**Background**

An operator of shared workshops and school craft rooms engraves and mills small work in wood, plastics, circuit board and aluminium. It runs its machines itself, and its own technicians repair them on site. It needs a benchtop CNC router and engraver, 600 a year. The maker has milling, turning, sheet-metal, welding and assembly shops, and buys castings, extrusions, mouldings, forgings, grinding, coating and electronics from outside.

**Goals**

- Travel 600 mm along the bed, 400 mm across and 105 mm up and down.
- Rapid traverse 4,000 mm/min along and across, 2,000 mm/min vertically.
- Cutting power 2.2 kW at 24,000 rpm, for up to six hours a day.
- Cutting force up to 150 N sideways at the cutter.
- Return to a point within 0.1 mm, unloaded.
- Work up to 50 kg, and up to 90 mm thick, passing under the moving parts.

**Constraints**

- Within 850 mm wide, 1,100 mm deep and 800 mm high over the full travel, cables included.
- No more than 70 kg, for two people to lift.
- Supply 220 V. Controls stand in a separate cabinet, and its leads must unplug.
- It takes the operator's ER20 collets, and its M8 and M10 T-bolts, whose heads are those of DIN 787 for 12 mm slots (18 mm across, 7 mm high).
- The head must not drop when power fails, and must be movable by hand along and across the bed with power off.
- Chips and dust fall everywhere. Metal that a 220 V fault can reach must be earthed.
- Wearing parts must be standard catalogue parts, each changed with hand tools in half a working day.

## Design

**Where the depth goes**

The depth limit settles the layout. If the table moves, even a 600 mm table needs 1,200 mm of room, and the limit is 1,100. So the bed stands still and a gantry travels over it. I count X across the bridge, Y along the bed and Z up.

The bed is 860 long, on two end plates 746 apart. A solid aluminium plate of 479 × 860 × 24 weighs 26.7 kg. Three extruded planks of the same outline weigh about 10.5 kg, and those 16 kg decide whether two people may lift the machine. The planks rest on the end plates only. With 50 kg in its middle a wide one sags 500 × 761³/(48 × 69,000 × 129,000) ≈ 0.5 mm. The narrow one sags about 0.8 mm. I accept both, since the gantry's cross plate passes 2 mm underneath.

Each Y rail is a 20 mm shaft supported along its length, on a milled seat in an extruded side member. One long bearing block runs on each. Two 96 mm blocks a side would resist pitching better, but would make the cross plate, and so the base, at least 60 mm longer.

The spindle hangs 174 mm ahead of the X screw. Straight uprights would put all of that ahead of the blocks. Leaning back, they bring it to 112 mm. They are 15 mm 6061 plate, as are the end plates and the cross plate. Steel would weigh nearly three times as much.

**Pushing 150 N with one drive, three times**

The gantry with its head is about 34 kg. At 0.5 m/s² that takes 17 N, so the 150 N cut governs. A trapezoidal screw would push hard enough, but its sliding nut wears, and that play comes out of the 0.1 mm. I take rolled ball screws, 16 × 5 on X and Y. A 1.5 N m stepper holds 1.5 × 2π × 0.9/0.005 = 1,700 N. I count on half of that at cutting speed, 850 N, and a third at the 800 rpm of rapid traverse, 565 N. Servos would report a lost position. Steppers do without encoders, and after a stall the machine finds its limit switches again.

Z lifts 95 N as well as cutting, 245 N together, against 1,060 N at cutting speed. Its lead is 4 mm. Without power the head turns the screw with 95 × 0.004/2π × 0.9 = 0.054 N m. I expect 0.09 N m of drag from motor detent, preloaded nut and bearings, a margin of 1.7. A 5 mm lead would leave 1.3. This was to save a brake, but the nut's preload, a third of that drag, wears away and leaves a margin of 1.1. That is too little over someone's hands: before release the Z screw needs a brake that springs shut without power, which the model that follows lacks. It belongs on the back of the Z motor, on a rear shaft that the motor as drawn lacks, under a longer cover. Still to be worked out are the way of its two wires through both chains and the connector box, and a console that frees it only while the motor holds. Then the brake has to be tested.

The limits on size allow every motor to stand in line with its screw, so there are no belts. All three drives share one set: a NEMA 23 motor, a clamping jaw coupling rated 5 N m, a milled mount and a matched pair of 7001 angular contact bearings. A shim picked at assembly lets the mount nip the pair. A 6000 bearing floats at the far end. One spare coupling or bearing therefore fits any axis, and so does a motor until Z gets its brake. X and Y carry a 50 mm hand knob on the far end of the screw.

At 4,000 mm/min an axis stops in 66.7²/(2 × 500) = 4.4 mm, and its switch opens 0.8 mm past the travel. The hard stops lie 7 mm past it. On Z the stop takes 1.1 mm, and there are 2.5.

**The head and its two pairs of shafts**

X runs on two 20 mm shafts, 133 apart, held only at their ends in the uprights. Supported rails would be stiffer, but each needs a straight milled seat across the bridge. These need a bore in each upright. This is the design's softest place, and I return to it below.

Z has two 16 mm shafts between the carriage's top and bottom plates. The slide carries two bushes on each, 46 apart. A cut of 150 N, 10 mm above the tip, puts 150 × 194.5/46/2 ≈ 320 N on one, and the spindle's overhang brings it to about 400 N. The bush is rated 890 N.

The spindle is a bought 100 mm induction motor with an ER20 collet. Its torque is 2,200/(2π × 400) = 0.88 N m. An air-cooled one with a fan on its shaft cools less at low speed and blows dust about. A water jacket does neither, at the price of a pump and two hoses. A bolted cap clamps it, so it changes without disturbing the slide.

**How the pieces are made**

At 600 machines a year a die pays for long or constant sections: planks, side members, beam, carriage body, slide, clamp cap and motor sleeves are extruded in 6063, then sawn and bored. Their fits must be machined, because an extrusion won't hold a bearing seat. Plates are milled in 6061 with seats masked before anodising. The bridge's panel and cover and the Z shield are laser-cut 5052, and the connector box is steel sheet. Only the motor caps, 1,800 a year, are moulded.

**Wires that travel**

One drag chain lies on a ledge outside the left side member, and a second behind the carriage. Their bend radius is 38 mm: 7.6 diameters for the 5 mm motor cables, rated 7.5, and 5.4 for the 7 mm spindle cable, rated 5. The Y chain's bend stands 90 mm high under the cross plate, and that helps to set the bed's top at 155 mm. The leads meet in a box on the rear plate, whose sockets take the cabinet's plugs. Openings pass a finished lead with its plug, so a technician never solders to change a motor or switch.

**Building and mending it**

The base is built round the Y screw. The rails are pushed against milled kerbs, and the Y nut, with 0.25 mm of room round it, is tightened last so that it finds the screw's line. The carriage is finished on the bench and threaded onto the X shafts before the right upright closes the gantry. Bed, spindle, cables and covers follow. Motors and couplings come off from outside. Changing an X bush means taking off an upright, and changing a Y block means taking off the bed, lifting the gantry and unscrewing the rail. These are the long jobs.

**Against the brief**

- Travel: met. The hard stops are 614, 414 and 110 mm apart.
- Rapid traverse: met on calculated thrust; to be tested for lost steps.
- Power and speed: met by the spindle's rating. Six hours a day: to be tested.
- 150 N at the cutter: met for thrust and bush load. Stiffness is weak. At mid-span with Z down, a push along Y, 10 mm above the tip, loads the lower X shaft with 150 × 289.5/133 ≈ 330 N. Even with its ends held rigid the cutter moves about 0.5 mm, and more as the seats give. Finishing cuts must be light. This stays open: 25 mm shafts would bring the bending to 0.5 × (20/25)⁴ ≈ 0.2 mm, but the larger bushes and carriage bores they need have yet to be worked out. A cutter driven straight down at full thrust puts 2,120 × 99/46/2 ≈ 2,300 N on each Z bush, far over its rating, so the bushes must be checked after such a crash. Lifting and cutting need only 245 N, so I must also settle, before release, how far the Z motor's current can be lowered.
- Return within 0.1 mm: to be tested. A full step is 0.025 mm on X and Y and 0.02 mm on Z, but the X and Y nuts are not preloaded. If their play takes up the 0.1 mm, both need preloaded nuts like that of Z.
- 50 kg on the bed: met with the weight over a plank's middle, where the sag is up to 0.8 mm of the 2 mm above the cross plate. Towards a plank's edge it also twists the plank; what gap that leaves is to be calculated, then tested.
- Work 90 mm thick: met. The lowest thing under the carriage, a switch lead, is about 108 mm above the bed. A cutter standing 29 mm out of its nut ends 3.5 mm above the bed at the bottom, so thin sheet needs a board under it.
- Size: met. 765 mm wide, up to about 990 deep over the travel, which leaves 110 for the cabinet's plugs, and about 700 high with the spindle's cable at the top of Z.
- Mass: 57 kg is my working estimate, and adding up the parts gives about 63. Both are under 70; to be weighed.
- Supply and unplugging: met. The spindle takes 220 V and 8 A through a 10 A socket, and all five of the cabinet's leads plug into the box.
- Collets and T-bolts: met. The spindle's nose is ER20. The slots are 12 mm wide over a chamber 24 × 13, for heads 18 × 7.
- Head stays up: missed until the Z screw has its brake, then to be tested. Hand movement: met by the two knobs. Detent and bearings take about 0.06 N m, or 0.06/0.025 = 2.4 N at the rim.
- Earthing: the spindle, rear plate, box and bridge each have a lead; continuity to be tested.
- Chips and dust: to be tested. The Z screw has a shield and the box a gasket. Left open, the 1 mm seams between the planks would let dust down to the Y drive. So a foam strip, 28 mm wide and 19 high, is pulled wet through the 17 mm high chamber where two planks meet, and closes each seam from inside, clear of the cross plate. Its ends stand out 4 mm and swell, which keeps it from creeping. It is pulled out again before a plank is lifted.
- Standard wearing parts: met for bearings, bushes, blocks, motors and couplings. Missed for the ball screws, the Y rails and the X and Z shafts, which are catalogue stock cut to length, all but the rails with machined ends. There is no cheap cure, so I ask the buyer before release: will spares do that the maker stocks ready cut and machined? Half a day for each: to be tested, first on the X bushes, the Y blocks and the Z bushes, which are pressed in and need a hand puller.

design.py (build123d, millimetres) builds the pieces and their assembly, and ends with product, the parts list, where each made piece names the folder of its shop programs. Its other words: bodies: what moves as one, the first standing still; joins: how the copies of a body hold; joints: a tree, each at 0 in the pose drawn; stops: copies that meet at the end of a range; couples: gears, screws, belts and cables; followers: pushed along until they touch; cables: drawn only; order: each copy with the way it comes from, and how far; show: about six seconds of the product at work; carries: the load of its use; yearly: how many are made in a year; spec: the ratings, loads, sizes and flows of such a product; drives: what moves each axis; tools: tool points with their payload; unit: two parts of one bought reducer or screw. Part 1 of 3:

FILE: design.py
"""Benchtop gantry router: 600 x 400 x 105 travel, three ball screws, 2.2 kW spindle."""

import math

from build123d import *


# X runs across the bridge, Y along the bed to the rear, Z up from the bench.
# Sizes are those of the finished pieces: seats, dowel holes, threads and earth spots are masked for anodising and powder, and stay bare.
SIDES = (-1, 1)
LOW = (Align.CENTER, Align.CENTER, Align.MIN)
HIGH = (Align.CENTER, Align.CENTER, Align.MAX)

# Screws and holes, by thread size
PITCH = {3: 0.5, 4: 0.7, 5: 0.8, 6: 1, 8: 1.25}
CLEAR = {3: 3.4, 4: 4.5, 5: 5.5, 6: 6.6, 8: 9}
SINK = {4: (8, 4.4), 5: (9.5, 5.4), 6: (11, 6.4)}  # counterbore: diameter, depth
THREAD = {3: 7, 4: 8, 5: 13, 6: 16, 8: 22}  # depth of a blind thread
RUN_OUT = 3  # pitches drilled beyond a blind thread
CAP_HEAD = {3: (5.5, 2.5), 4: (7, 3), 5: (8.5, 4), 6: (10, 5)}  # ISO 4762: diameter, key
BUTTON_HEAD = {3: (5.7, 1.65, 2), 4: (7.6, 2.2, 2.5), 5: (9.5, 2.75, 3), 6: (10.5, 3.3, 4), 8: (14, 4.4, 5)}  # ISO 7380: diameter, height, key
BUTTON_SINK = {6: (11, 3.6), 8: (14.5, 4.6)}  # their counterbores
DOWEL_D, DOWEL_L, DOWEL_IN = 6, 16, 8
DOWEL_PRESS, DOWEL_SLIP, DOWEL_HOLE = 5.97, 6.03, 9  # reamed: the pin stays in one piece and slips into the other
DOWEL_SLOT = 6.6  # the second dowel of a pair only sets the angle, and lies in a slot
LEAD_IN = 0.5
EDGE_BREAK, CORNER_R, SHEET_CORNER_R = 0.3, 0.5, 1  # where a hand meets a cut edge, or a corner of a plate, profile or sheet
PLATE = 15

# Travel, and where each axis stands within it
X_TRAVEL, Y_TRAVEL, Z_TRAVEL = 400, 600, 105
CARRIAGE_X, GANTRY_Y, SLIDE_Z = 200, 214, 346
# A switch opens 0.8 beyond the travel. At 500 mm/s2, X and Y then stop from rapid traverse in 4.4, and Z in 1.1
OVERTRAVEL = {"Y": 7, "X": 7, "Z": 2.5}  # from each end of the travel to the hard stop

# Bed
BED_W, BED_L, BED_T, BED_TOP = 480, 860, 24, 155
BED_Z = BED_TOP - BED_T
SLOT_PITCH, SLOT_W, SLOT_ROOM, SLOT_LIP, SLOT_FLOOR = 60, 12, 24, 4, 7  # for M8 and M10 T-bolts (DIN 787 heads, 18 x 7) and flat slot nuts
UNDER_W, UNDER_ROOM, BED_WALL = 16, 28, 3.5  # the slots underneath and in the edges
WIDE_SLOTS, NARROW_SLOTS = 3, 2
PLANKS = [(-150, WIDE_SLOTS), (30, WIDE_SLOTS), (180, NARROW_SLOTS)]  # middle, slots
PLANK_SEAM = 1  # between two planks, so that extrusions at their widest still lie side by side on their screws
STRIP_H, STRIP_OUT = 19, 4  # foam in the chamber where two planks meet, against dust: its free height, and what stands out at each end

# Base
FOOT_D, FOOT_TIP, FOOT_H, FOOT_PLATE, FOOT_STUD, FOOT_X = 30, 25.2, 15, 2, 20, 212  # rubber feet on M8 studs
CROSS_W, CROSS_Z = 132, 114  # the cross plate under the bed
FRONT_Y = -341  # inner face of the front plate
BASE_L = Y_TRAVEL + 2 * OVERTRAVEL["Y"] + CROSS_W  # between the end plates
REAR_Y = FRONT_Y + BASE_L
Y_AXIS_Z = 87
ARCH_W, ARCH_H, ARCH_SLOPE = 180, 4, 20  # cut-out under the end plates
RAIL_X, RAIL_D, RAIL_H, RAIL_W, RAIL_FOOT, RAIL_HOLES, RAIL_PITCH = 160, 20, 27, 45, 5, 30, 150  # SBR20
BLOCK_W, BLOCK_L, BLOCK_T, BLOCK_H, BLOCK_HOLES = 48, 96, 39, 23, (35, 70)  # SBR20LUU, set free of play by its side screws
RAIL_Z = CROSS_Z - BLOCK_H
DECK_Z, DECK_T, DECK_IN = RAIL_Z - RAIL_H, 7, 130  # the side member's shelf, with the rail's milled seat
KERB_X, KERB_H = RAIL_X - RAIL_W / 2, 3  # the milled shoulder that the rail's foot is pushed against
WEB_X, WEB_T, WEB_TOP, LEDGE_X, LEDGE_T = 199, 4, 111, 237, 3  # its web, and the ledge for the chain
PORT_D, PORT_BOSS = 5, 12  # screw ports of the profiles, at the core size of M6
PORT_IN, PORT_OUT = DECK_IN + PORT_BOSS / 2, WEB_X - PORT_BOSS / 2
SIDE_PORTS = [(PORT_IN, 23), (PORT_OUT, 23), (PORT_OUT, WEB_TOP - 7)]
SIDE_DOWELS = [(x, DECK_Z - 8) for x in (PORT_IN, PORT_OUT)]  # they tie the rail's seat to the screw's bearings in the end plates
HOUSING_W, HOUSING_L, HOUSING_LOW, HOUSING_HOLES = 64, 40, 22, (48, 22)  # housing of the Y nut
NUT_FLOAT = 0.25  # round the Y nut: it finds the screw's line, and its flange is tightened last

# Gantry
SPAN = 585  # between the uprights
BRIDGE_W = SPAN + 2 * PLATE
BRIDGE_FRONT, BRIDGE_REAR, BRIDGE_LOW, BRIDGE_TOP = 225, 346, 317, 513
KNEE_Z, CHIN_Z, BROW, UPRIGHT_R = 213, 313, 13, 3  # the upright leans back between knee and chin
X_AXIS_Y, X_AXIS_Z = 276, 402  # the X screw
X_SHAFT_D, X_SHAFT_RISE, SHAFT_SEAT = 20, (56, -77), 5  # the shafts above and below the screw
SHAFT_SHIM = 0.5  # under one end of each X and Z shaft; 0.1 to 1 is picked at assembly, so that the shaft doesn't strain its plates
FOOT_SCREWS, FOOT_DOWELS = (-54, -18, 18, 54), (-36, 36)  # upright to cross plate
BEAM_T, BEAM_H, BEAM_WALL, BEAM_Z, BEAM_PORTS = 20, 120, 3, 405, (-54, 0, 54)  # the beam behind the carriage
LIP_W, LIP_END = 22, -250  # its ledge for the X chain, cut away at the left, where the cables go down
PANEL_T, PANEL_H, PANEL_EDGE = 1.9, 160, 13
COVER_T, COVER_R, COVER_FRONT, COVER_LOW = 1.52, 2, 247, 325
COVER_UNBROKEN = 60  # beside the bend the other leg is in a spindle's way, and the ends are only deburred
COVER_TOP_SCREW, COVER_REAR_SCREWS = 270, (337, 490)
POST_FLATS, POST_STUD, POST_DROP = 10, 10, 43  # end stops of X

# Carriage
HEAD_W = 135
POST_L = (SPAN - HEAD_W - X_TRAVEL) / 2 - OVERTRAVEL["X"]
SLIDE_H = 77
BOTTOM_T, TOP_T, BODY_LOW = 10, 12, 299
BODY_TOP = BODY_LOW + SLIDE_H + Z_TRAVEL + 2 * OVERTRAVEL["Z"]
BODY_T, BODY_LOBE, BODY_WEB, BODY_HUB = 52, 48, 24, 54  # section of the carriage body
BODY_SCREWS, BODY_DOWELS = (104, 40), ((-25, -19), (25, 19))
X_BUSH, X_BUSH_IN, X_CLIP = (20, 32, 42), 4, (33.7, 5.4, 3.2)  # LM20UU and its DIN 472 ring (groove, lug, width)
# Two KH1630 on each Z shaft, 46 apart: a cut of 150 N and the spindle's overhang put 400 N on one, which is rated 890
Z_BUSH, Z_BUSH_IN, Z_BUSH_PRESS = (16, 24, 30), 0.5, 0.03
RING_T, RING_GROOVE = 1.2, 1.3
SPACER_D, SPACER_BORE, SPACER_L = 31.6, 26, HEAD_W - 2 * (X_BUSH_IN + X_BUSH[2])
Z_AXIS_Y, Z_SHAFT_D, Z_SHAFT_X = 201, 16, 50
HEAD_FRONT, HEAD_REAR = -42, X_AXIS_Y + BODY_T / 2 - Z_AXIS_Y  # the carriage plates, from the Z screw
SHIELD_T, SHIELD_W, SHIELD_SCREWS = 1.52, 100, (-18, 18)  # keeps chips off the Z screw

# Slide and spindle
SPINDLE_D, SPINDLE_L, SPINDLE_CAP, SPINDLE_AHEAD, SPINDLE_DROP = 100, 237, 34, 99, 74  # the last two: from the Z screw, and under the slide
SLIDE_REAR = 20
WINDOW = [(30, -27), (42, -39), (53, -39), (53, -50), (46, -61), (37, -58)]  # half of the shield's way through the slide
SEAT_WALL = 4.5
RECESS_W, RECESS_FRONT, RECESS_DEEP, RECESS_R = 52, -22, 15.5, 6  # for the ball nut's flange
CAP_WALL, CAP_EAR, CLAMP_GAP, CLAMP_X, CLAMP_PITCH = 10, 32, 1.5, 59, 26  # the clamp cap
CAP_BLEND = 4  # between its bow and its ears
CLAMP_ROWS = [SLIDE_H / 2 + k * CLAMP_PITCH for k in (-1, 0, 1)]
CLAMP_SCREWS = [(-CLAMP_X, z) for z in CLAMP_ROWS] + [(CLAMP_X, z) for z in CLAMP_ROWS[::2]]
FITTINGS, SPINDLE_BOLTS = [(-21, 36), (21, 36)], 84
NOSE_D, NOSE_L, COLLET_NUT_D, COLLET_NUT_L, NUT_DROP = 25, 34, 34, 20, 40  # ER20, M25 x 1.5
CUTTER_D, CUTTER_L, CUTTER_OUT = 6, 55, 29
SOCKET_H, SOCKET_W, SOCKET_SCREWS, PLUG_H = 30, 46, 50, 66

# The drive of each axis, measured outward from the plate that carries it
SCREW_D, JOURNAL_D, END_D, END_FLAT = 16, 12, 10, 4.5
SCREW_LEAD = {"Y": 5, "X": 5, "Z": 4}  # the head's weight turns the finer lead less easily
NUT_D, NUT_L, FLANGE_D, FLANGE_T, FLANGE_FLATS, FLANGE_PCD = 28, 40, 48, 10, 40, 38  # SFU1605 and SFU1604
NUT_HOLES = [(FLANGE_PCD / 2 * math.cos(math.radians(a)), FLANGE_PCD / 2 * math.sin(math.radians(a))) for a in (0, 45, 135, 180, 225, 315)]
FIXED_D, FLOAT_D, BEARING_W, BEARING_SEAT, SHOULDER_D = 28, 26, 8, 10, 24  # 7001 pair and 6000
PAIR_END = 2 * BEARING_W - BEARING_SEAT
SHIM_D, SHIM_T = 20, 0.5  # over the pair's outer rings; 0.2 to 0.9 is picked at assembly, so that the mount nips them
FLOAT_IN = {"Y": 4, "X": 4, "Z": 1}  # the floating bearing, behind its plate's inner face
LOCK_NUT_L, COUPLING_Z, COUPLING_D, COUPLING_HUB, COUPLING_JAW = 8, 15, 25, 10, 10
MOTOR_W, MOTOR_L, MOTOR_HOLES, MOTOR_PILOT, MOTOR_FLANGE, MOTOR_SHAFT = 56.4, 64, 47.14, 38.1, 5, (8, 21)  # NEMA 23
PLUG_W, PLUG_T, PLUG_L, PLUG_LATCH = 8.3, 6.9, 14, 2.5  # the motor's Micro-Fit 3.0 plug, 4 ways, 12.8 across corners
PLUG_Y, PLUG_Z, HEADER_L, HEADER_WALL = -33, 44, 10, 1  # it lies along the motor's side, its lead towards the flange
MOUNT_W, MOUNT_T, MOUNT_R, MOUNT_HOLES = 84, 8, 5, 74
TOWER_W, TOWER_H, TOWER_R, TOWER_FLOOR, TOWER_GAP = 57, 48, 4, 8.5, 26
PILOT_D = MOTOR_PILOT + 0.1
TIES, WAY_SLOT, WAY_Y = (38, 72), (15, 9), -34.5  # tie screws of the cover
SLEEVE_L, SLEEVE_WALL, SLEEVE_CORNER, SLEEVE_GROOVE, TIE_BOSS = 92, 2, 15, 14, 8.5
MOTOR_CAP_H, MOTOR_CAP_WALL, MOTOR_CAP_EYE, DRAFT = 16, 2, 10, 1
GROMMET_HOLE, GROMMET_BORE, GROMMET_Z = 14, 7, 79
KNOB_D, KNOB_T, KNOB_HUB, KNOB_HUB_L, KNOB_BORE_L, KNOB_GAP, KNOB_SET = 50, 18, 22, 14, 24, 2, 7  # hand knobs of X and Y
KNOB_EDGE, KNOB_ROOT = 1, 0.8
MOTOR_TORQUE, SCREW_EFFICIENCY = 1.5, 0.9  # N m

# Limit switches
SWITCH_D, SWITCH_PITCH, SWITCH_L, BUTTON_D, BUTTON_OUT, SWITCH_STROKE = 8, 1, 30, 6, 8, 7.5
SWITCH_GAP = 0.5  # before the button, at the end of the travel; it opens 0.3 further in
Y_SWITCH, X_SWITCH, Z_SWITCH = (-178, 82), (295, 342), (-59, -29)  # (X, Z), (Y, Z), and from the Z screw
SWITCH_POCKET_D, SWITCH_POCKET = 10, 14  # in the slide

# Cables, and their ways: each way passes the plug or socket of a finished lead, and each seal is slit
CABLE_D = {"spindle": 7, "earth": 3, "motor": 5, "switch": 2.5, "signal": 3}
WAY_D, WIRE_WAY_D = 14, 10  # for a motor's plug, and for a switch's XH or PH plug, 9.3 across corners at most
Y_WIRE_WAY, X_WIRE_WAY, Z_WIRE_WAY = (-189, 70), (336, 378), (-57, 36)  # as the switches; that of X leads through the beam
BODY_WAY = (-25, 29)  # Z's cables pass through the carriage body
LOOM, LOOM_D, LOOM_RING, SLIT = (-218, 62), 30, 9, 0.2  # the gantry's cables pass the rear plate; the largest socket is 23 across
LOOM_HOLES = {"spindle": ("spindle", 180), "earth": ("earth", 235), "X": ("motor", 280), "Z": ("motor", 330),  # cable and angle
              2: ("switch", 15), 3: ("switch", 50), 4: ("switch", 85), 5: ("switch", 120)}

# Drag chains, 10 high inside, whose cross bars snap open; the one of X lies inside the bridge
CHAIN_R, CHAIN_H, CHAIN_WALL, CHAIN_PITCH, BEND_LINKS = 38, 14, 2, 20, 6
CHAIN_W, CHAIN_LINKS = {"Y": 34, "X": 19}, {"Y": (13, 15), "X": (1, 11)}  # outside width; links of the upper and the lower run
CHAIN_X, CHAIN_DIVIDER, CHAIN_Y = -218.5, -3.2, 314  # lanes of the Y and the X chain; a divider keeps the spindle's cable apart
TONGUE_L, TONGUE_T, TONGUE_HOLES, CHEEK_T = 30, 5, (12, 24), 1.2  # the end brackets
CHAIN_RISE = CHAIN_H / 2 + 2 * CHAIN_R  # from the ledge to the pins of the upper run
X_CHAIN_PIN, X_CHAIN_SCREWS = 15, ((-17, -15), (-1, -15))  # on the carriage's back, and from that pin
# At the hard stops the Y chain's bend stays 5.5 from the front plate, and the X chain's 9 from the right upright
CHAIN_BEND = {"Y": GANTRY_Y - CHAIN_LINKS["Y"][0] * CHAIN_PITCH, "X": CARRIAGE_X + X_CHAIN_PIN + CHAIN_LINKS["X"][0] * CHAIN_PITCH}
CHAIN_FIXED = {"Y": CHAIN_BEND["Y"] + CHAIN_LINKS["Y"][1] * CHAIN_PITCH, "X": CHAIN_BEND["X"] - CHAIN_LINKS["X"][1] * CHAIN_PITCH}

# Clips
CLIP_D, CLIP_T, CLIP_W, CLIP_FOOT = {"bundle": 8, "spindle": CABLE_D["spindle"], "hose": 16}, 1.2, 10, 8
UPRIGHT_CLIP_SCREWS = [(260, 301), (260, 170)]  # outside the left upright
INNER_CLIP_SCREWS = {"bundle": (302, 295), "spindle": (250, 222)}  # inside it
BEAM_CLIPS = (-70, -230)  # on the beam's front; all screws in the beam go into the solid beside its ports
SPINDLE_CLIPS, HOSE_CLIPS, GANTRY_EARTH = [(-8, 0), (-160, -54)], [(20, 0), (-262, 0)], (-262, -54)  # on the cover's back, from the beam's middle

# Connector box
BOX_X, BOX_Z, BOX_W, BOX_H, BOX_DEEP, BOX_T, BOX_R, BOX_FLANGE, BOX_SCREWS = -149, 78, 180, 74, 70, 1.21, 1.5, 13, (-74, 0, 74)
BOX_SCREW_Z = BOX_H / 2 + 8.5
GASKET_T, GASKET_GAP, GASKET_END, GASKET_R = 3, 2, 5, 2  # free, and squeezed under the box; its width at the box's ends; its corners
SOCKET_AT = {"spindle": (-218, 68), "X": (-190, 92), "Z": (-162, 92), "Y": (-134, 92), "limits": (-106, 92), "entry": (-82, 63)}
BOARD_X, BOARD_W, BOARD_H, BOARD_T, BOARD_HOLES, BOARD_HOLE, STANDOFF_L = -116, 84, 46, 1.6, (76, 38), 3.2, 8
BOARD_PLUGS = [(x, y) for x in (22, 9, -4) for y in (-8, 8)]  # the switches' plugs of Y, X and Z: PH for the low end, XH for the high end
BOARD_OUT, BOARD_LAMPS, PEEP_D = (-24, 8), [(x - 4, -16.5) for x, _ in BOARD_PLUGS[::2]], 3  # a lamp and a light pipe for each axis
EARTHS, BOX_EARTH = [(x, 104) for x in (-228, -217, -206, -168)], (25, -20)  # a screw for each earth wire on the rear plate; a stud in the box's face
GLAND_D, GLAND_PITCH, GLAND_H = 20, 1.5, 26  # for the Y motor's cable


def grid(width, height):
    return [(i * width / 2, j * height / 2) for i in SIDES for j in SIDES]


def at(points, z=0):
    return [(x, y, z) for x, y in points]


def facing(points, normal):
    """Places whose z axis points out of the face."""
    return [Plane(origin=point, z_dir=normal).location for point in points]


def mouth(places, d, size):
    """The chamfer on the rim of a hole."""
    with Locations(*places):
        Cone(d / 2 - size, d / 2 + size, 2 * size, align=HIGH, mode=Mode.SUBTRACT)


def bore(places, d, depth=None, lead_in=0):
    with Locations(*places):
        Hole(d / 2, depth)
    if lead_in:
        mouth(places, d, lead_in)


def cable_way(points, d, thickness):
    """Through a plate, chamfered at both ends."""
    bore(at(points, thickness) + facing(at(points), (0, 0, -1)), d, thickness, LEAD_IN)


def tapped(places, size, depth=None):
    """Blind threads, drilled deeper than they are tapped."""
    depth = depth or THREAD[size]
    bore(places, size, depth)
    bore(places, size - PITCH[size], depth + RUN_OUT * PITCH[size])


def sunk(places, size, sinks=SINK, rim=0):
    with Locations(*places):
        CounterBoreHole(CLEAR[size] / 2, sinks[size][0] / 2, sinks[size][1])
    if rim:
        mouth(places, sinks[size][0], rim)


def plate_blank(outline, thickness=PLATE):
    """A plate whose outline is broken on both faces."""
    with BuildPart() as blank:
        extrude(outline, amount=thickness)
        chamfer(blank.edges().filter_by(Plane.XY), EDGE_BREAK)
    return blank.part


def dowel_slot(point):
    with BuildSketch() as slot:
        with Locations(point):
            SlotOverall(DOWEL_SLOT, DOWEL_SLIP)
    return slot.sketch


def dowel_pair(points):
    """A reamed hole and a slot through a plate, side by side along x."""
    bore(at(points[:1]), DOWEL_SLIP)
    extrude(dowel_slot(points[1]), amount=PLATE, mode=Mode.SUBTRACT)


def ring(outer, inner, height, z=0, mode=Mode.ADD):
    with BuildSketch(Plane.XY.offset(z)) as face:
        Circle(outer / 2)
        Circle(inner / 2, mode=Mode.SUBTRACT)
    extrude(face.sketch, amount=height, mode=mode)


def turned(points, mode=Mode.ADD):
    """A body of revolution about z, from (radius, z) corners."""
    with BuildSketch(Plane.XZ) as half:
        Polygon(*points, align=None)
    revolve(half.sketch, Axis.Z, mode=mode)


def hexagon(flats, height, z=0, mode=Mode.ADD):
    with BuildSketch(Plane.XY.offset(z)) as face:
        RegularPolygon(flats / 2, 6, major_radius=False)
    extrude(face.sketch, amount=height, dir=(0, 0, 1), mode=mode)


# ---------------------------------------------------------------- bed and base

def slot_places(slots):
    return [(k - (slots - 1) / 2) * SLOT_PITCH for k in range(slots)]


def plank_screws(slots):
    """In the outer slots, over the two end plates."""
    return [(x, y) for x in (slot_places(slots)[0], slot_places(slots)[-1]) for y in (FRONT_Y - PLATE / 2, REAR_Y + PLATE / 2)]


def plank_section(slots):
    width = slots * SLOT_PITCH - PLANK_SEAM
    with BuildSketch() as section:
        Rectangle(width, BED_T, align=(Align.CENTER, Align.MIN))
        with Locations(*[(x, SLOT_FLOOR) for x in slot_places(slots)]):
            Rectangle(SLOT_W, BED_T, align=(Align.CENTER, Align.MIN), mode=Mode.SUBTRACT)
            RectangleRounded(SLOT_ROOM, BED_T - SLOT_FLOOR - SLOT_LIP, 2, align=(Align.CENTER, Align.MIN), mode=Mode.SUBTRACT)
        with Locations(*[(x, BED_T / 2) for x in slot_places(slots + 1)]):
            RectangleRounded(UNDER_ROOM, BED_T - 2 * BED_WALL, 2, mode=Mode.SUBTRACT)
        with Locations(*[(x, 0) for x in slot_places(slots - 1)]):
            Rectangle(UNDER_W, BED_T, mode=Mode.SUBTRACT)
        lips = [side * SLOT_W / 2 + x for x in slot_places(slots) for side in SIDES]
        lips += [side * UNDER_W / 2 + x for x in slot_places(slots - 1) for side in SIDES] + [side * width / 2 for side in SIDES]
        fillet([v for v in section.vertices() if round(v.X, 2) in lips], CORNER_R)
    return section.sketch


def plank(slots):
    with BuildPart() as piece:
        extrude(Plane.XZ * plank_section(slots), amount=BED_L / 2, both=True)
        with BuildSketch(Plane.YZ) as length:  # the ends are broken above and below
            Rectangle(BED_L, BED_T, align=(Align.CENTER, Align.MIN))
            chamfer(length.vertices(), EDGE_BREAK)
        extrude(amount=BED_W, both=True, mode=Mode.INTERSECT)
        sunk(at(plank_screws(slots), SLOT_FLOOR), 6, BUTTON_SINK)  # the heads lie under the floor, and T-bolts slide over them
    return piece.part


def make_wide_plank():
    return plank(WIDE_SLOTS)


def make_narrow_plank():
    return plank(NARROW_SLOTS)


def make_seam_strip():
    """Drawn as squeezed in the chamber, and swollen beyond the planks' ends, which holds it; origin in its middle."""
    with BuildPart() as strip:
        with BuildSketch(Plane.XZ):
            RectangleRounded(UNDER_ROOM, BED_T - 2 * BED_WALL, 2)
        extrude(amount=BED_L / 2, both=True)
        with Locations(*[(0, side * (BED_L + STRIP_OUT) / 2, 0) for side in SIDES]):
            Box(UNDER_ROOM, STRIP_OUT, STRIP_H)
    return strip.part


def on_end_plate(points, end):
    """(X, Z) of the machine on the front (-1) or rear (1) plate: origin on the screw, z outward."""
    return [(-end * x, z - Y_AXIS_Z) for x, z in points]


SIDE_SCREWS = [(side * x, z) for side in SIDES for x, z in SIDE_PORTS]
BED_SCREW_X = sorted({middle + x for middle, slots in PLANKS for x, _ in plank_screws(slots)})
BOX_HOLES = [(BOX_X + x, BOX_Z + side * BOX_SCREW_Z) for x in BOX_SCREWS for side in SIDES]
STANDOFFS = [(BOARD_X + x, BOX_Z + z) for x, z in grid(*BOARD_HOLES)]


def side_dowels(end, side):
    return on_end_plate([(side * x, z) for x, z in SIDE_DOWELS], end)


def end_plate_edges(end):
    """Threads for the bed in the top edge, and for the feet in the bottom edge."""
    return (at(on_end_plate([(x, BED_Z) for x in BED_SCREW_X], end), PLATE / 2),
            at(on_end_plate([(side * FOOT_X, FOOT_H) for side in SIDES], end), PLATE / 2))


def end_plate_outline():
    low, high = FOOT_H - Y_AXIS_Z, BED_Z - Y_AXIS_Z
    half = [(ARCH_W / 2, low + ARCH_H), (ARCH_W / 2 + ARCH_SLOPE / 2, low), (BED_W / 2, low), (BED_W / 2, high)]
    with BuildSketch() as outline:
        Polygon(*half, *[(-x, y) for x, y in half[::-1]], align=None)
        fillet([v for v in outline.vertices() if abs(v.X) == ARCH_W / 2], 12)
        fillet([v for v in outline.vertices() if abs(v.X) == BED_W / 2], CORNER_R)
    return outline.sketch


def end_plate(end):
    with BuildPart() as plate:
        add(plate_blank(end_plate_outline()))
        sunk(at(on_end_plate(SIDE_SCREWS, end), PLATE), 6, rim=EDGE_BREAK)
        for side in SIDES:
            dowel_pair(side_dowels(end, side))
        bore(at(on_end_plate([Y_SWITCH], end)), SWITCH_D)
        cable_way(on_end_plate([Y_WIRE_WAY], end), WIRE_WAY_D, PLATE)
        top, bottom = end_plate_edges(end)
        tapped(facing(top, (0, 1, 0)), 6)
        tapped(facing(bottom, (0, -1, 0)), 8)
    return plate.part


def drive_seat(thickness):
    """The pocket for the fixed bearings and the threads for the motor mount."""
    bore([(0, 0, thickness)], FIXED_D, BEARING_SEAT, LEAD_IN)
    bore([(0, 0, 0)], SHOULDER_D)
    bore(at(grid(MOUNT_HOLES, MOUNT_HOLES)), 5)


def make_front_plate():
    with BuildPart() as plate:
        add(end_plate(-1))
        bore([(0, 0, PLATE)], FLOAT_D, lead_in=LEAD_IN)
    return plate.part


def make_rear_plate():
    with BuildPart() as plate:
        add(end_plate(1))
        drive_seat(PLATE)
        bore(at(on_end_plate([LOOM], 1), PLATE), LOOM_D, lead_in=LEAD_IN)
        bore(at(on_end_plate(BOX_HOLES, 1)), 4)
        tapped(at(on_end_plate(EARTHS, 1), PLATE), 4)
        tapped(at(on_end_plate(STANDOFFS, 1), PLATE), 3)
    return plate.part


BASE_MID = FRONT_Y + BASE_L / 2
RAIL_SCREWS = [(side * RAIL_HOLES / 2, k * RAIL_PITCH) for side in SIDES for k in range(-2, 3)]
LEDGE_HOLES = [(-CHAIN_X, BASE_MID - CHAIN_FIXED["Y"] - y) for y in TONGUE_HOLES]


def side_section():
    """Ledge for the chain, web, shelf and kerb for the rail, and inner leg, in the machine's X and Z."""
    with BuildSketch() as section:
        Polygon((DECK_IN, FOOT_H), (DECK_IN + WEB_T, FOOT_H), (DECK_IN + WEB_T, DECK_Z - DECK_T), (WEB_X - WEB_T, DECK_Z - DECK_T),
                (WEB_X - WEB_T, FOOT_H), (LEDGE_X, FOOT_H), (LEDGE_X, FOOT_H + LEDGE_T), (WEB_X, FOOT_H + LEDGE_T),
                (WEB_X, WEB_TOP), (WEB_X - WEB_T, WEB_TOP), (WEB_X - WEB_T, DECK_Z), (KERB_X, DECK_Z), (KERB_X, DECK_Z + KERB_H),
                (DECK_IN, DECK_Z + KERB_H), align=None)
        fillet([v for v in section.vertices() if abs(v.X - KERB_X) > 0.01], 1)
        with Locations(*SIDE_PORTS, *SIDE_DOWELS):
            Circle(PORT_BOSS / 2 - 0.2)
            Circle(PORT_D / 2, mode=Mode.SUBTRACT)
    return section.sketch


def side_ends(end, points):
    return [(x, end * BASE_L / 2, z) for x, z in points]


def make_side_member():
    with BuildPart() as member:
        extrude(Plane.XZ * side_section(), amount=BASE_L / 2, both=True)
        for end in SIDES:
            bore(facing(side_ends(end, SIDE_PORTS), (0, end, 0)), 6, THREAD[6])
            bore(facing(side_ends(end, SIDE_DOWELS), (0, end, 0)), DOWEL_PRESS, DOWEL_HOLE)
        bore([(RAIL_X + x, y, DECK_Z) for x, y in RAIL_SCREWS], 5, DECK_T)
        bore(at(LEDGE_HOLES, FOOT_H + LEDGE_T), CLEAR[4], LEDGE_T)
    return member.part


def make_y_rail():
    with BuildPart() as rail:
        with BuildSketch(Plane.XZ):
            Rectangle(RAIL_W, RAIL_FOOT, align=(Align.CENTER, Align.MIN))
            Polygon((-9.5, RAIL_FOOT), (9.5, RAIL_FOOT), (4, RAIL_H - 10), (4, RAIL_H), (-4, RAIL_H), (-4, RAIL_H - 10), align=None)
            with Locations((0, RAIL_H)):
                Circle(RAIL_D / 2)
        extrude(amount=BASE_L / 2 - 0.5, both=True)
        bore(at(RAIL_SCREWS), CLEAR[5])
    return rail.part


def make_y_block():
    """Origin in the middle of the face that carries the cross plate."""
    with BuildPart() as block:
        with BuildSketch(Plane.XZ):
            Rectangle(BLOCK_W, BLOCK_T, align=(Align.CENTER, Align.MAX))
            with Locations((0, -BLOCK_H)):
                Circle(RAIL_D / 2 + 0.02, mode=Mode.SUBTRACT)
                Polygon((0, 2), (-11, -18), (11, -18), align=None, mode=Mode.SUBTRACT)
        extrude(amount=BLOCK_L / 2, both=True)
        bore(at(grid(*BLOCK_HOLES)), 6, 13)
    return block.part


def make_foot():
    with BuildPart() as foot:
        Cone(FOOT_TIP / 2, FOOT_D / 2, FOOT_H, align=HIGH)
        fillet(foot.edges().group_by(Axis.Z)[0], 1.8)
        Cylinder(FOOT_D / 2 - 1, FOOT_PLATE, align=HIGH, mode=Mode.SUBTRACT)
    return foot.part


def make_foot_stud():
    with BuildPart() as stud:
        Cylinder(4, FOOT_STUD, align=LOW)
        chamfer(stud.edges().group_by(Axis.Z)[-1], 0.8)
        Cylinder(FOOT_D / 2 - 1, FOOT_PLATE, align=HIGH)
    return stud.part


# ---------------------------------------------------------------- gantry

BLOCK_SCREWS = [(side * RAIL_X + x, y) for side in SIDES for x, y in grid(*BLOCK_HOLES)]
CHAIN_SCREWS = [(CHAIN_X, y) for y in TONGUE_HOLES]


def cross_ends(side, rows):
    return [(side * SPAN / 2, y, PLATE / 2) for y in rows]


def make_cross_plate():
    with BuildPart() as plate:
        Box(SPAN, CROSS_W, PLATE, align=LOW)
        sunk(at(BLOCK_SCREWS + grid(*HOUSING_HOLES), PLATE), 6)
        sunk(at(CHAIN_SCREWS, PLATE), 4)
        for side in SIDES:
            tapped(facing(cross_ends(side, FOOT_SCREWS), (side, 0, 0)), 6)
            bore(facing(cross_ends(side, FOOT_DOWELS), (side, 0, 0)), DOWEL_PRESS, DOWEL_HOLE)
    return plate.part


HOUSING_TOP = CROSS_Z - Y_AXIS_Z
HOUSING_SCREWS = [(x, HOUSING_TOP, z - HOUSING_L / 2) for x, z in grid(*HOUSING_HOLES)]
HOUSING_THREAD, HOUSING_BORE = 13.5, NUT_D + 2 * NUT_FLOAT


def housing_outline():
    with BuildSketch() as outline:
        with Locations((0, HOUSING_TOP)):
            Rectangle(HOUSING_W, HOUSING_TOP + HOUSING_LOW, align=(Align.CENTER, Align.MAX))
        chamfer(outline.vertices().group_by(Axis.Y)[0], 10)
    return outline.sketch


def make_nut_housing():
    """Origin on the screw's axis, in the face that takes the nut's flange."""
    with BuildPart() as housing:
        extrude(housing_outline(), amount=-HOUSING_L)
        bore([(0, 0, 0)], HOUSING_BORE, lead_in=LEAD_IN)
        tapped(at(NUT_HOLES), 5)
        tapped(facing(HOUSING_SCREWS, (0, 1, 0)), 6, HOUSING_THREAD)
    return housing.part


def on_upright(points, side):
    """(Y, Z) of the machine on the left (-1) or right (1) upright: origin on the screw, z outward."""
    return [(side * (y - X_AXIS_Y), z - X_AXIS_Z) for y, z in points]


BEAM_Y = BRIDGE_REAR - BEAM_T / 2
X_SHAFTS = [(X_AXIS_Y, X_AXIS_Z + rise) for rise in X_SHAFT_RISE]
UPRIGHT_SCREWS = [(GANTRY_Y + y, CROSS_Z + PLATE / 2) for y in FOOT_SCREWS] + [(BEAM_Y, BEAM_Z + z) for z in BEAM_PORTS]
UPRIGHT_DOWELS = [(GANTRY_Y + y, CROSS_Z + PLATE / 2) for y in FOOT_DOWELS]
POST = (X_AXIS_Y, X_AXIS_Z - POST_DROP)
PANEL_SCREWS = (BRIDGE_LOW + PANEL_EDGE, BRIDGE_LOW + PANEL_H - PANEL_EDGE)
SHEET_THREAD = 10


def upright_edges(side):
    """Threads for the panel and the cover, each group with the way that its edge faces."""
    groups = [([(BRIDGE_FRONT, z) for z in PANEL_SCREWS], (-side, 0, 0)),
              ([(COVER_TOP_SCREW, BRIDGE_TOP)], (0, 1, 0)),
              ([(BRIDGE_REAR, z) for z in COVER_REAR_SCREWS], (side, 0, 0))]
    return [(at(on_upright(points, side), PLATE / 2), normal) for points, normal in groups]


def upright_outline(side):
    toe, heel = GANTRY_Y - CROSS_W / 2, GANTRY_Y + CROSS_W / 2
    corners = [(toe, CROSS_Z), (heel, CROSS_Z), (heel, KNEE_Z), (BRIDGE_REAR, BRIDGE_LOW), (BRIDGE_REAR, BRIDGE_TOP),
               (BRIDGE_FRONT + BROW, BRIDGE_TOP), (BRIDGE_FRONT, BRIDGE_TOP - BROW), (BRIDGE_FRONT, CHIN_Z), (toe, KNEE_Z)]
    with BuildSketch() as outline:
        Polygon(*on_upright(corners, side)[::side], align=None)
        for corner, radius in ((corners[0], CORNER_R), (corners[1], CORNER_R), (corners[2], 20), (corners[4], UPRIGHT_R), (corners[7], 10)):
            fillet(outline.vertices().sort_by_distance(on_upright([corner], side)[0])[0], radius)
    return outline.sketch


def upright(side):
    with BuildPart() as plate:
        add(plate_blank(upright_outline(side)))
        sunk(at(on_upright(UPRIGHT_SCREWS, side), PLATE), 6, rim=EDGE_BREAK)
        sunk(at(on_upright(X_SHAFTS, side), PLATE), 8, BUTTON_SINK, rim=EDGE_BREAK)
        bore(facing(at(on_upright(X_SHAFTS, side)), (0, 0, -1)), X_SHAFT_D, SHAFT_SEAT, LEAD_IN)
        dowel_pair(on_upright(UPRIGHT_DOWELS, side))
        bore(at(on_upright([POST], side)), 6)
        bore(at(on_upright([X_SWITCH], side)), SWITCH_D)
        cable_way(on_upright([X_WIRE_WAY], side), WIRE_WAY_D, PLATE)
        for points, normal in upright_edges(side):
            tapped(facing(points, normal), 5, SHEET_THREAD)
    return plate.part


def make_left_upright():
    with BuildPart() as plate:
        add(upright(-1))
        drive_seat(PLATE)
        bore(at(on_upright(UPRIGHT_CLIP_SCREWS, -1)), 4)
        tapped(facing(at(on_upright(INNER_CLIP_SCREWS.values(), -1)), (0, 0, -1)), 4)
    return plate.part


def make_right_upright():
    with BuildPart() as plate:
        add(upright(1))
        bore([(0, 0, PLATE)], FLOAT_D, lead_in=LEAD_IN)
    return plate.part


COVER_FITTINGS = [*SPINDLE_CLIPS, *HOSE_CLIPS, GANTRY_EARTH]
BEAM_FRONT_HOLES = [(x, -BEAM_T / 2, BEAM_PORTS[1]) for x in BEAM_CLIPS]
BEAM_REAR_HOLES = [(x, BEAM_T / 2, z) for x, z in COVER_FITTINGS]
LIP_TOP = LEDGE_T - BEAM_H / 2
LIP_HOLES = [(CHAIN_FIXED["X"] - x, CHAIN_Y - BEAM_Y, LIP_TOP) for x in TONGUE_HOLES]


def beam_section():
    with BuildSketch() as section:
        Rectangle(BEAM_T, BEAM_H)
        with Locations((0, LIP_TOP)):
            Rectangle(BEAM_T / 2 + LIP_W, LEDGE_T, align=(Align.MAX, Align.MAX))
        fillet(section.vertices(), 1)
        cell = BEAM_PORTS[2] - PORT_BOSS
        with Locations(*[(0, side * BEAM_PORTS[2] / 2) for side in SIDES]):
            RectangleRounded(BEAM_T - 2 * BEAM_WALL, cell, 2, mode=Mode.SUBTRACT)
        with Locations(*[(0, z) for z in BEAM_PORTS]):
            Circle(PORT_D / 2, mode=Mode.SUBTRACT)
    return section.sketch


def beam_ends(side):
    return [(side * SPAN / 2, 0, z) for z in BEAM_PORTS]


def make_bridge_beam():
    with BuildPart() as beam:
        extrude(Plane.YZ * beam_section(), amount=SPAN / 2, both=True)
        for side in SIDES:
            bore(facing(beam_ends(side), (side, 0, 0)), 6, THREAD[6])
        with Locations((LIP_END, -BEAM_T / 2, 0)):
            Box(SPAN, LIP_W, BEAM_H, align=(Align.MAX, Align.MAX, Align.CENTER), mode=Mode.SUBTRACT)
        bore(facing(BEAM_FRONT_HOLES, (0, -1, 0)) + facing(BEAM_REAR_HOLES, (0, 1, 0)), 4, BEAM_T / 2)
        bore(LIP_HOLES, CLEAR[4], LEDGE_T)
    return beam.part


SHEET_SCREW_X = (SPAN + PLATE) / 2
PANEL_HOLES = grid(2 * SHEET_SCREW_X, PANEL_H - 2 * PANEL_EDGE)


def sheet_outline(low, high):
    """As wide as the bridge, between two values of y."""
    with BuildSketch() as outline:
        with Locations((0, (low + high) / 2)):
            RectangleRounded(BRIDGE_W, high - low, SHEET_CORNER_R)
    return outline.sketch


def panel_outline():
    return sheet_outline(-PANEL_H / 2, PANEL_H / 2)


def make_bridge_panel():
    with BuildPart() as panel:
        add(plate_blank(panel_outline(), PANEL_T))
        bore(at(PANEL_HOLES), CLEAR[5])
    return panel.part


COVER_TOP_HOLES = [(side * SHEET_SCREW_X, COVER_TOP_SCREW - BRIDGE_REAR) for side in SIDES]
COVER_REAR_HOLES = [(side * SHEET_SCREW_X, z - BRIDGE_TOP) for side in SIDES for z in COVER_REAR_SCREWS]
COVER_CLIP_HOLES = [(x, BEAM_Z + z - BRIDGE_TOP) for x, z in COVER_FITTINGS]
COVER_LEGS = {"top": (Plane.XY, COVER_FRONT - BRIDGE_REAR), "back": (Plane((0, 0, 0), x_dir=(-1, 0, 0), z_dir=(0, 1, 0)), COVER_LOW - BRIDGE_TOP)}  # inner face, and free edge


def make_bridge_cover():
    """Origin in the middle of the inside corner."""
    near = -COVER_UNBROKEN
    with BuildPart() as cover:
        with BuildSketch(Plane.YZ) as section:
            Polygon((near, 0), (0, 0), (0, near), (COVER_T, near), (COVER_T, COVER_T), (near, COVER_T), align=None)
            fillet(section.vertices().sort_by_distance((0, 0))[0], COVER_R)
            fillet(section.vertices().sort_by_distance((9, 9))[0], COVER_R + COVER_T)
        extrude(amount=BRIDGE_W / 2, both=True)
        for plane, edge in COVER_LEGS.values():
            add(plane * plate_blank(sheet_outline(edge, -COVER_R), COVER_T))
        bore(at(COVER_TOP_HOLES), CLEAR[5], 2 * COVER_T)
        bore(facing([(x, 0, z) for x, z in COVER_REAR_HOLES], (0, 1, 0)), CLEAR[5], 2 * COVER_T)
        bore(facing([(x, 0, z) for x, z in COVER_CLIP_HOLES], (0, 1, 0)), CLEAR[4], 2 * COVER_T)
    return cover.part


SHAFT_THREAD = 20


def shaft(d, length, size):
    """Hardened and ground, h6, with a thread in each end."""
    with BuildPart() as bar:
        Cylinder(d / 2 - 0.005, length, align=LOW)
        chamfer(bar.edges().filter_by(GeomType.CIRCLE), LEAD_IN)
        bore([(0, 0, 0), (0, 0, length)], size, SHAFT_THREAD)
    return bar.part


X_SHAFT_L, Z_SHAFT_L = (between + 2 * SHAFT_SEAT - SHAFT_SHIM for between in (SPAN, BODY_TOP - BODY_LOW))


def make_x_shaft():
    return shaft(X_SHAFT_D, X_SHAFT_L, 8)


def make_z_shaft():
    return shaft(Z_SHAFT_D, Z_SHAFT_L, 6)


def shaft_shim(d):
    """DIN 988."""
    with BuildPart() as shim:
        ring(d - 0.1, d - 6, SHAFT_SHIM)
    return shim.part


def make_x_shaft_shim():
    return shaft_shim(X_SHAFT_D)


def make_z_shaft_shim():
    return shaft_shim(Z_SHAFT_D)


def pillar(size, flats, length, stud):
    """A hexagon with a stud at one end and a thread in the other."""
    with BuildPart() as post:
        hexagon(flats, length)
        Cylinder(size / 2, stud, align=HIGH)
        bore([(0, 0, length)], size, 2 * size)
    return post.part


def make_stop_post():
    return pillar(6, POST_FLATS, POST_L, POST_STUD)


# ---------------------------------------------------------------- carriage

BODY_ENDS = {1: BODY_TOP - X_AXIS_Z, -1: BODY_LOW - X_AXIS_Z}
BODY_NUT_HOLES = [(-HEAD_W / 2, y, x) for x, y in NUT_HOLES]
BODY_WAY_ENDS = {side: (BODY_WAY[0], side * BODY_T / 2, BODY_WAY[1]) for side in SIDES}
BODY_CHAIN_HOLES = [(X_CHAIN_PIN + x, BODY_T / 2, BODY_WAY[1] + z) for x, z in X_CHAIN_SCREWS]


def body_section(stock=0):
    """Across the bridge, origin on the screw; stock is added to the top and bottom faces."""
    top, low = BODY_ENDS[1] + stock, BODY_ENDS[-1] - stock
    lobe = BODY_ENDS[-1] + BODY_LOBE
    half = [(BODY_T / 2, low), (BODY_T / 2, lobe), (BODY_WEB / 2, lobe), (BODY_WEB / 2, -BODY_HUB / 2), (BODY_T / 2, -BODY_HUB / 2), (BODY_T / 2, top)]
    with BuildSketch() as section:
        Polygon(*half, *[(-y, z) for y, z in half[::-1]], align=None)
        fillet([v for v in section.vertices() if low < v.Y < top], 3)
    return section.sketch


def make_carriage_body():
    with BuildPart() as body:
        extrude(Plane.YZ * body_section(), amount=HEAD_W / 2, both=True)
        bore(facing([(-HEAD_W / 2, 0, 0)], (-1, 0, 0)), NUT_D, lead_in=LEAD_IN)
        tapped(facing(BODY_NUT_HOLES, (-1, 0, 0)), 5)
        for side in SIDES:
            bore(facing([(side * HEAD_W / 2, 0, z) for z in X_SHAFT_RISE], (side, 0, 0)), X_BUSH[1], lead_in=LEAD_IN)
            bore(facing([(side * (HEAD_W / 2 - X_BUSH_IN + RING_GROOVE / 2), 0, z) for z in X_SHAFT_RISE], (side, 0, 0)), X_CLIP[0], RING_GROOVE / 2)
            tapped(facing(at(grid(*BODY_SCREWS), BODY_ENDS[side]), (0, 0, side)), 5)
            bore(facing(at(BODY_DOWELS, BODY_ENDS[side]), (0, 0, side)), DOWEL_PRESS, DOWEL_HOLE)
            bore(facing([BODY_WAY_ENDS[side]], (0, side, 0)), WAY_D, lead_in=LEAD_IN)
        tapped(facing(BODY_CHAIN_HOLES, (0, 1, 0)), 4)
    return body.part


def ball_bush(size, oversize):
    bore_d, outer, length = size
    with BuildPart() as bush:
        Cylinder((outer + oversize) / 2, length, align=LOW)
        chamfer(bush.edges().filter_by(GeomType.CIRCLE), 0.5)
        bore([(0, 0, 0), (0, 0, length)], 0.85 * outer, 0.8)  # the end seals lie inside the sleeve
        bore([(0, 0, 0)], bore_d + 0.04)
    return bush.part


def make_x_bush():
    return ball_bush(X_BUSH, -0.01)


def make_z_bush():
    return ball_bush(Z_BUSH, Z_BUSH_PRESS)


def bore_ring(groove, lug, width):
    """DIN 472, as sprung into its groove."""
    with BuildPart() as clip:
        with BuildSketch():
            Circle(groove / 2)
            with Locations((0, -0.2 * width)):
                Circle(groove / 2 - 0.8 * width, mode=Mode.SUBTRACT)
            with Locations((0, -groove / 2)):
                Rectangle(15, 2 * lug)
            Circle(groove / 2, mode=Mode.INTERSECT)
            Rectangle(6, groove, align=(Align.CENTER, Align.MAX), mode=Mode.SUBTRACT)
            with Locations(*[(side * 5.2, lug - groove / 2 - 1.9) for side in SIDES]):
                Circle(1, mode=Mode.SUBTRACT)
        extrude(amount=RING_T)
    return clip.part


def make_x_bush_ring():
    return bore_ring(*X_CLIP)


def make_bush_spacer():
    with BuildPart() as spacer:
        ring(SPACER_D, SPACER_BORE, SPACER_L)
        chamfer(spacer.edges().filter_by(GeomType.CIRCLE).group_by(SortBy.RADIUS)[-1], LEAD_IN)
    return spacer.part


def behind_z_screw(points):
    """Places on the carriage body, as the carriage plates have them."""
    return [(x, y + X_AXIS_Y - Z_AXIS_Y) for x, y in points]


Z_SHAFTS = [(side * Z_SHAFT_X, 0) for side in SIDES]
HEAD_SCREWS, HEAD_DOWELS = behind_z_screw(grid(*BODY_SCREWS)), behind_z_screw(BODY_DOWELS)


def shield_holes(thickness):
    return [(x, HEAD_FRONT, thickness / 2) for x in SHIELD_SCREWS]


def head_outline():
    with BuildSketch() as outline:
        with Locations((0, HEAD_FRONT)):
            Rectangle(HEAD_W, HEAD_REAR - HEAD_FRONT, align=(Align.CENTER, Align.MIN))
    return outline.sketch


def head_plate(thickness, outer):
    """Origin on the Z screw; outer is 1 where the top face looks away from the slide, -1 where the bottom face does."""
    outside, inside = (thickness, 0)[::outer]
    with BuildPart() as plate:
        extrude(head_outline(), amount=thickness)
        with Locations(*facing(at(HEAD_SCREWS, outside), (0, 0, outer))):
            CounterBoreHole(CLEAR[5] / 2, SINK[5][0] / 2, SINK[5][1])
        bore(at(HEAD_DOWELS), DOWEL_SLIP)
        bore(at(Z_SHAFTS), CLEAR[6])
        bore(facing(at(Z_SHAFTS, inside), (0, 0, -outer)), Z_SHAFT_D, SHAFT_SEAT, LEAD_IN)
        bore(at([Z_SWITCH]), SWITCH_D)
        cable_way([Z_WIRE_WAY], WIRE_WAY_D, thickness)
        tapped(facing(shield_holes(thickness), (0, -1, 0)), 4)
    return plate.part


def make_top_plate():
    with BuildPart() as plate:
        add(head_plate(TOP_T, 1))
        drive_seat(TOP_T)
        cable_way([(0, -WAY_Y)], WAY_D, TOP_T)
    return plate.part


def make_bottom_plate():
    with BuildPart() as plate:
        add(head_plate(BOTTOM_T, -1))
        bore(facing([(0, 0, 0)], (0, 0, -1)), FLOAT_D, lead_in=LEAD_IN)
    return plate.part


SHIELD_H = BODY_TOP + TOP_T - BODY_LOW + BOTTOM_T
SHIELD_HOLES = [(x, z) for x in SHIELD_SCREWS for z in (BOTTOM_T / 2, SHIELD_H - TOP_T / 2)]


def shield_flat():
    with BuildSketch() as flat:
        RectangleRounded(SHIELD_W, SHIELD_H, SHEET_CORNER_R, align=(Align.CENTER, Align.MIN))
        with Locations(*SHIELD_HOLES):
            Circle(CLEAR[4] / 2, mode=Mode.SUBTRACT)
    return flat.sketch


def make_z_shield():
    with BuildPart() as shield:
        extrude(shield_flat(), amount=SHIELD_T)
    return shield.part


# ---------------------------------------------------------------- slide and spindle

def slide_section(seat=SPINDLE_D):
    """Origin on the Z screw."""
    with BuildSketch() as window:
        Polygon(*WINDOW[::-1], *[(-x, y) for x, y in WINDOW], align=None)
        with Locations((0, -SPINDLE_AHEAD)):
            Circle(SPINDLE_D / 2 + SEAT_WALL, mode=Mode.SUBTRACT)
        fillet(window.vertices(), 2)
    with BuildSketch() as section:
        with Locations((0, SLIDE_REAR)):
            Rectangle(HEAD_W, SLIDE_REAR + SPINDLE_AHEAD, align=(Align.CENTER, Align.MAX))
        fillet(section.vertices().group_by(Axis.Y)[-1], 2)
        with Locations((0, -SPINDLE_AHEAD)):
            Circle(seat / 2, mode=Mode.SUBTRACT)
        add(window.sketch, mode=Mode.SUBTRACT)
    return section.sketch


def recess_outline():
    """Open to the rear of the slide."""
    with BuildSketch() as outline:
        with Locations((0, RECESS_FRONT)):
            RectangleRounded(RECESS_W, SLIDE_REAR - RECESS_FRONT + 2 * RECESS_R, RECESS_R, align=(Align.CENTER, Align.MIN))
    return outline.sketch


SLIDE_CLAMP_HOLES = [(x, -SPINDLE_AHEAD, z) for x, z in CLAMP_SCREWS]


def make_z_slide():
    with BuildPart() as slide:
        extrude(slide_section(), amount=SLIDE_H)
        extrude(recess_outline(), amount=RECESS_DEEP, mode=Mode.SUBTRACT)
        bore(facing([(0, 0, RECESS_DEEP)], (0, 0, -1)), NUT_D, lead_in=LEAD_IN)
        tapped(facing(at(NUT_HOLES, RECESS_DEEP), (0, 0, -1)), 5)
        for z, way in ((0, -1), (SLIDE_H, 1)):
            bore(facing(at(Z_SHAFTS, z), (0, 0, way)), Z_BUSH[1], lead_in=LEAD_IN)
            bore(at([Z_SWITCH], z), SWITCH_POCKET_D, SWITCH_POCKET)
        tapped(facing(SLIDE_CLAMP_HOLES, (0, -1, 0)), 6, THREAD[6] + 1)
    return slide.part

def cap_section(seat=SPINDLE_D):
    """Origin on the spindle's axis; both ears stand off the slide, so that the screws squeeze the spindle."""
    with BuildSketch() as section:
        Circle(SPINDLE_D / 2 + CAP_WALL)
        Rectangle(HEAD_W, 2 * CAP_EAR)
        fillet([v for v in section.vertices() if abs(v.X) < HEAD_W / 2 - 1], CAP_BLEND)
        fillet([v for v in section.vertices() if abs(v.X) > HEAD_W / 2 - 1], 1.5)
        Circle(seat / 2, mode=Mode.SUBTRACT)
        with Locations((0, -CLAMP_GAP)):
            Rectangle(2 * HEAD_W, HEAD_W, align=(Align.CENTER, Align.MIN), mode=Mode.SUBTRACT)
    return section.sketch


CAP_HOLES = [(x, -CAP_EAR, z) for x, z in CLAMP_SCREWS]


def make_clamp_cap():
    with BuildPart() as cap:
        extrude(cap_section(), amount=SLIDE_H)
        sunk(facing(CAP_HOLES, (0, -1, 0)), 6)
    return cap.part


# The spindle's parts share one origin
SLEEVE_TOP = SPINDLE_L - SPINDLE_CAP
SPINDLE_BEARINGS = {"front": (25, 47, 12), "rear": (15, 32, 9)}  # 7005C and 7002C
FRONT_BEARINGS, REAR_BEARING, STATOR = (9, 22), 190, (76, 42, 60, 170)  # stator: outside, bore, from, to
BOLT_PLACES = [(SPINDLE_BOLTS / 2 * i, SPINDLE_BOLTS / 2 * j) for i, j in ((1, 0), (0, 1), (-1, 0), (0, -1))]
COLLET_TOP = 31.5 - NUT_DROP + 2


def make_spindle_housing():
    r = SPINDLE_D / 2
    with BuildPart() as housing:
        turned([(13, 0), (r - 2, 0), (r, 2), (r, SLEEVE_TOP), (16, SLEEVE_TOP), (16, REAR_BEARING), (12, REAR_BEARING), (12, 185),
                (STATOR[0] / 2, 185), (STATOR[0] / 2, 45), (20, 45), (20, 34), (23.5, 34), (23.5, FRONT_BEARINGS[0]), (13, FRONT_BEARINGS[0])])
        ring(94, 84, 140, 45, Mode.SUBTRACT)  # water jacket
        bore(at(FITTINGS, SLEEVE_TOP), 5, 22)
        bore(at(BOLT_PLACES, SLEEVE_TOP), 5, THREAD[5] + 1)
    return housing.part


def make_spindle_cap():
    with BuildPart() as cap:
        with Locations((0, 0, SLEEVE_TOP)):
            Cylinder(SPINDLE_D / 2, SPINDLE_CAP, align=LOW)
        fillet(cap.edges().group_by(Axis.Z)[-1], 2.5)
        with BuildSketch(Plane.XY.offset(SPINDLE_L)):
            RectangleRounded(SOCKET_W, SOCKET_W, 4, rotation=45)
        extrude(amount=5)
        with Locations((0, 0, SPINDLE_L + 5)):  # heads of the socket's four screws
            with PolarLocations(SOCKET_SCREWS / 2, 4):
                Cone(3, 2.2, 2, align=LOW)
        with BuildSketch(Plane.XY.offset(SPINDLE_L + 6)):
            with PolarLocations(SOCKET_SCREWS / 2, 4):
                RegularPolygon(1.25, 6, major_radius=False)
        extrude(amount=1, mode=Mode.SUBTRACT)
        with Locations((0, 0, SPINDLE_L)):
            Cylinder(17, SOCKET_H - 8, align=LOW)
            Cylinder(14, SOCKET_H, align=LOW)
        bore([(0, 0, SLEEVE_TOP)], 60, 24)  # room for the winding's leads
        bore(at(FITTINGS, SPINDLE_L), 5)
        sunk(at(BOLT_PLACES, SPINDLE_L), 5)
    return cap.part


def make_water_fitting():
    with BuildPart() as fitting:
        hexagon(14, 7)
        Cylinder(5, 36, align=LOW)
        hexagon(15, 11, 19)
        with Locations((0, 0, 30)):
            Cone(7.4, 5.5, 3, align=LOW)
        bore([(0, 0, 0)], 5)
    return fitting.part


def make_spindle_stator():
    with BuildPart() as stator:
        ring(STATOR[0], STATOR[1], STATOR[3] - STATOR[2], STATOR[2])
        ring(STATOR[0] - 8, STATOR[1] + 4, STATOR[3] - STATOR[2] + 24, STATOR[2] - 12)  # winding heads
    return stator.part


def spindle_bearing(size):
    with BuildPart() as bearing:
        ring(size[1], size[0] + 0.04, size[2])
    return bearing.part


def make_spindle_front_bearing():
    return spindle_bearing(SPINDLE_BEARINGS["front"])


def make_spindle_rear_bearing():
    return spindle_bearing(SPINDLE_BEARINGS["rear"])


def collet_radius(z):
    """ER20: 20 across at the nose, closing at 8 degrees a side."""
    return 10 - (z + NOSE_L) * math.tan(math.radians(8))


def make_spindle_rotor():
    r, core = NOSE_D / 2, STATOR[1] / 2 - 0.5
    with BuildPart() as rotor:
        turned([(collet_radius(-NOSE_L), -NOSE_L), (r, -NOSE_L), (r, 34), (15, 34), (15, STATOR[2]), (core, STATOR[2]), (core, STATOR[3]),
                (10, STATOR[3]), (10, REAR_BEARING), (7.5, REAR_BEARING), (7.5, 201), (0, 201), (0, 0), (collet_radius(0), 0)])
        with Locations(*[(side * 13, 0, -10) for side in SIDES]):
            Box(5, NOSE_D, 10, mode=Mode.SUBTRACT)  # flats for a 21 spanner
    return rotor.part


def make_collet():
    r = CUTTER_D / 2
    with BuildPart() as collet:
        turned([(r, -NUT_DROP), (7.5, -NUT_DROP), (10, 4 - NUT_DROP), (10, -NOSE_L), (collet_radius(COLLET_TOP), COLLET_TOP), (r, COLLET_TOP)])
        with Locations((0, 0, -NUT_DROP)):
            with PolarLocations(0, 3):
                Box(22, 0.4, 27, align=LOW, mode=Mode.SUBTRACT)
    return collet.part


def make_collet_nut():
    with BuildPart() as nut:
        hexagon(30, 11, -NUT_DROP)
        with Locations((0, 0, 11 - NUT_DROP)):
            Cylinder(COLLET_NUT_D / 2, COLLET_NUT_L - 11, align=LOW)
        turned([(0, -NUT_DROP), (7.5, -NUT_DROP), (10, 4 - NUT_DROP), (NOSE_D / 2, 4 - NUT_DROP), (NOSE_D / 2, 0), (0, 0)], Mode.SUBTRACT)
    return nut.part


def make_cutter():
    """A 60 degree engraving point, ground back to its centre line; origin at the tip."""
    r = CUTTER_D / 2
    with BuildPart() as cutter:
        turned([(0, 0), (0.15, 0), (r, 5), (r, CUTTER_L), (0, CUTTER_L)])
        Box(CUTTER_D, CUTTER_D, 14, align=(Align.CENTER, Align.MIN, Align.MIN), mode=Mode.SUBTRACT)
    return cutter.part


def make_spindle_plug():
    """Origin on the socket's end."""
    with BuildPart() as plug:
        turned([(14, -8), (17, -8), (17, 4), (15, 6), (15, 10), (13, 38), (14, 40), (14, 50), (0, 50), (0, 0), (14, 0)])
        with Locations((0, 0, 45)):
            Box(36, 9, 9)  # ears of the cable clamp, and its two screws
            with Locations(*[(side * 15, 0, 0) for side in SIDES]):
                Cylinder(2.5, 13, rotation=(90, 0, 0))
        with PolarLocations(14.2, 12):  # flutes of the grip
            with Locations((0, 0, 24)):
                Cylinder(1.2, 22, rotation=(0, -4, 0), mode=Mode.SUBTRACT)
        with PolarLocations(17.4, 18):
            with Locations((0, 0, -2)):
                Cylinder(1, 10, mode=Mode.SUBTRACT)
    return plug.part


def make_plug_boot():
    with BuildPart() as boot:
        r = CABLE_D["spindle"] / 2
        turned([(r, 50), (11.5, 50), (11, 58), (7, PLUG_H), (r, PLUG_H)])
    return boot.part


# ---------------------------------------------------------------- the drive of one axis; z = 0 is the plate's outer face

def ball_screw(length, tail):
    """length lies between the two shoulders; tail is the floating end, with a flat if it carries a knob."""
    # The ball track, right-handed, is drawn plain at its outside diameter
    near, far = -BEARING_SEAT, -BEARING_SEAT - length
    r, j, e = SCREW_D / 2, JOURNAL_D / 2, END_D / 2
    groove, end, top = far - BEARING_W, far - tail, COUPLING_Z + COUPLING_HUB
    with BuildPart() as screw:
        turned([(0, end), (e - 0.5, end), (e, end + 0.5), (e, groove - 1.1), (4.8, groove - 1.1), (4.8, groove), (e, groove), (e, far),
                (r - 0.8, far), (r, far + 0.8), (r, near - 0.3), (r - 0.3, near), (j, near), (j, COUPLING_Z - 0.5),
                (e, COUPLING_Z - 0.5), (e, top - 0.5), (e - 0.5, top), (0, top)])
        if tail > 2 * BEARING_W:
            with Locations((END_FLAT, 0, end)):
                Box(END_D, END_D, KNOB_BORE_L - 2, align=(Align.MIN, Align.CENTER, Align.MIN), mode=Mode.SUBTRACT)
    return screw.part
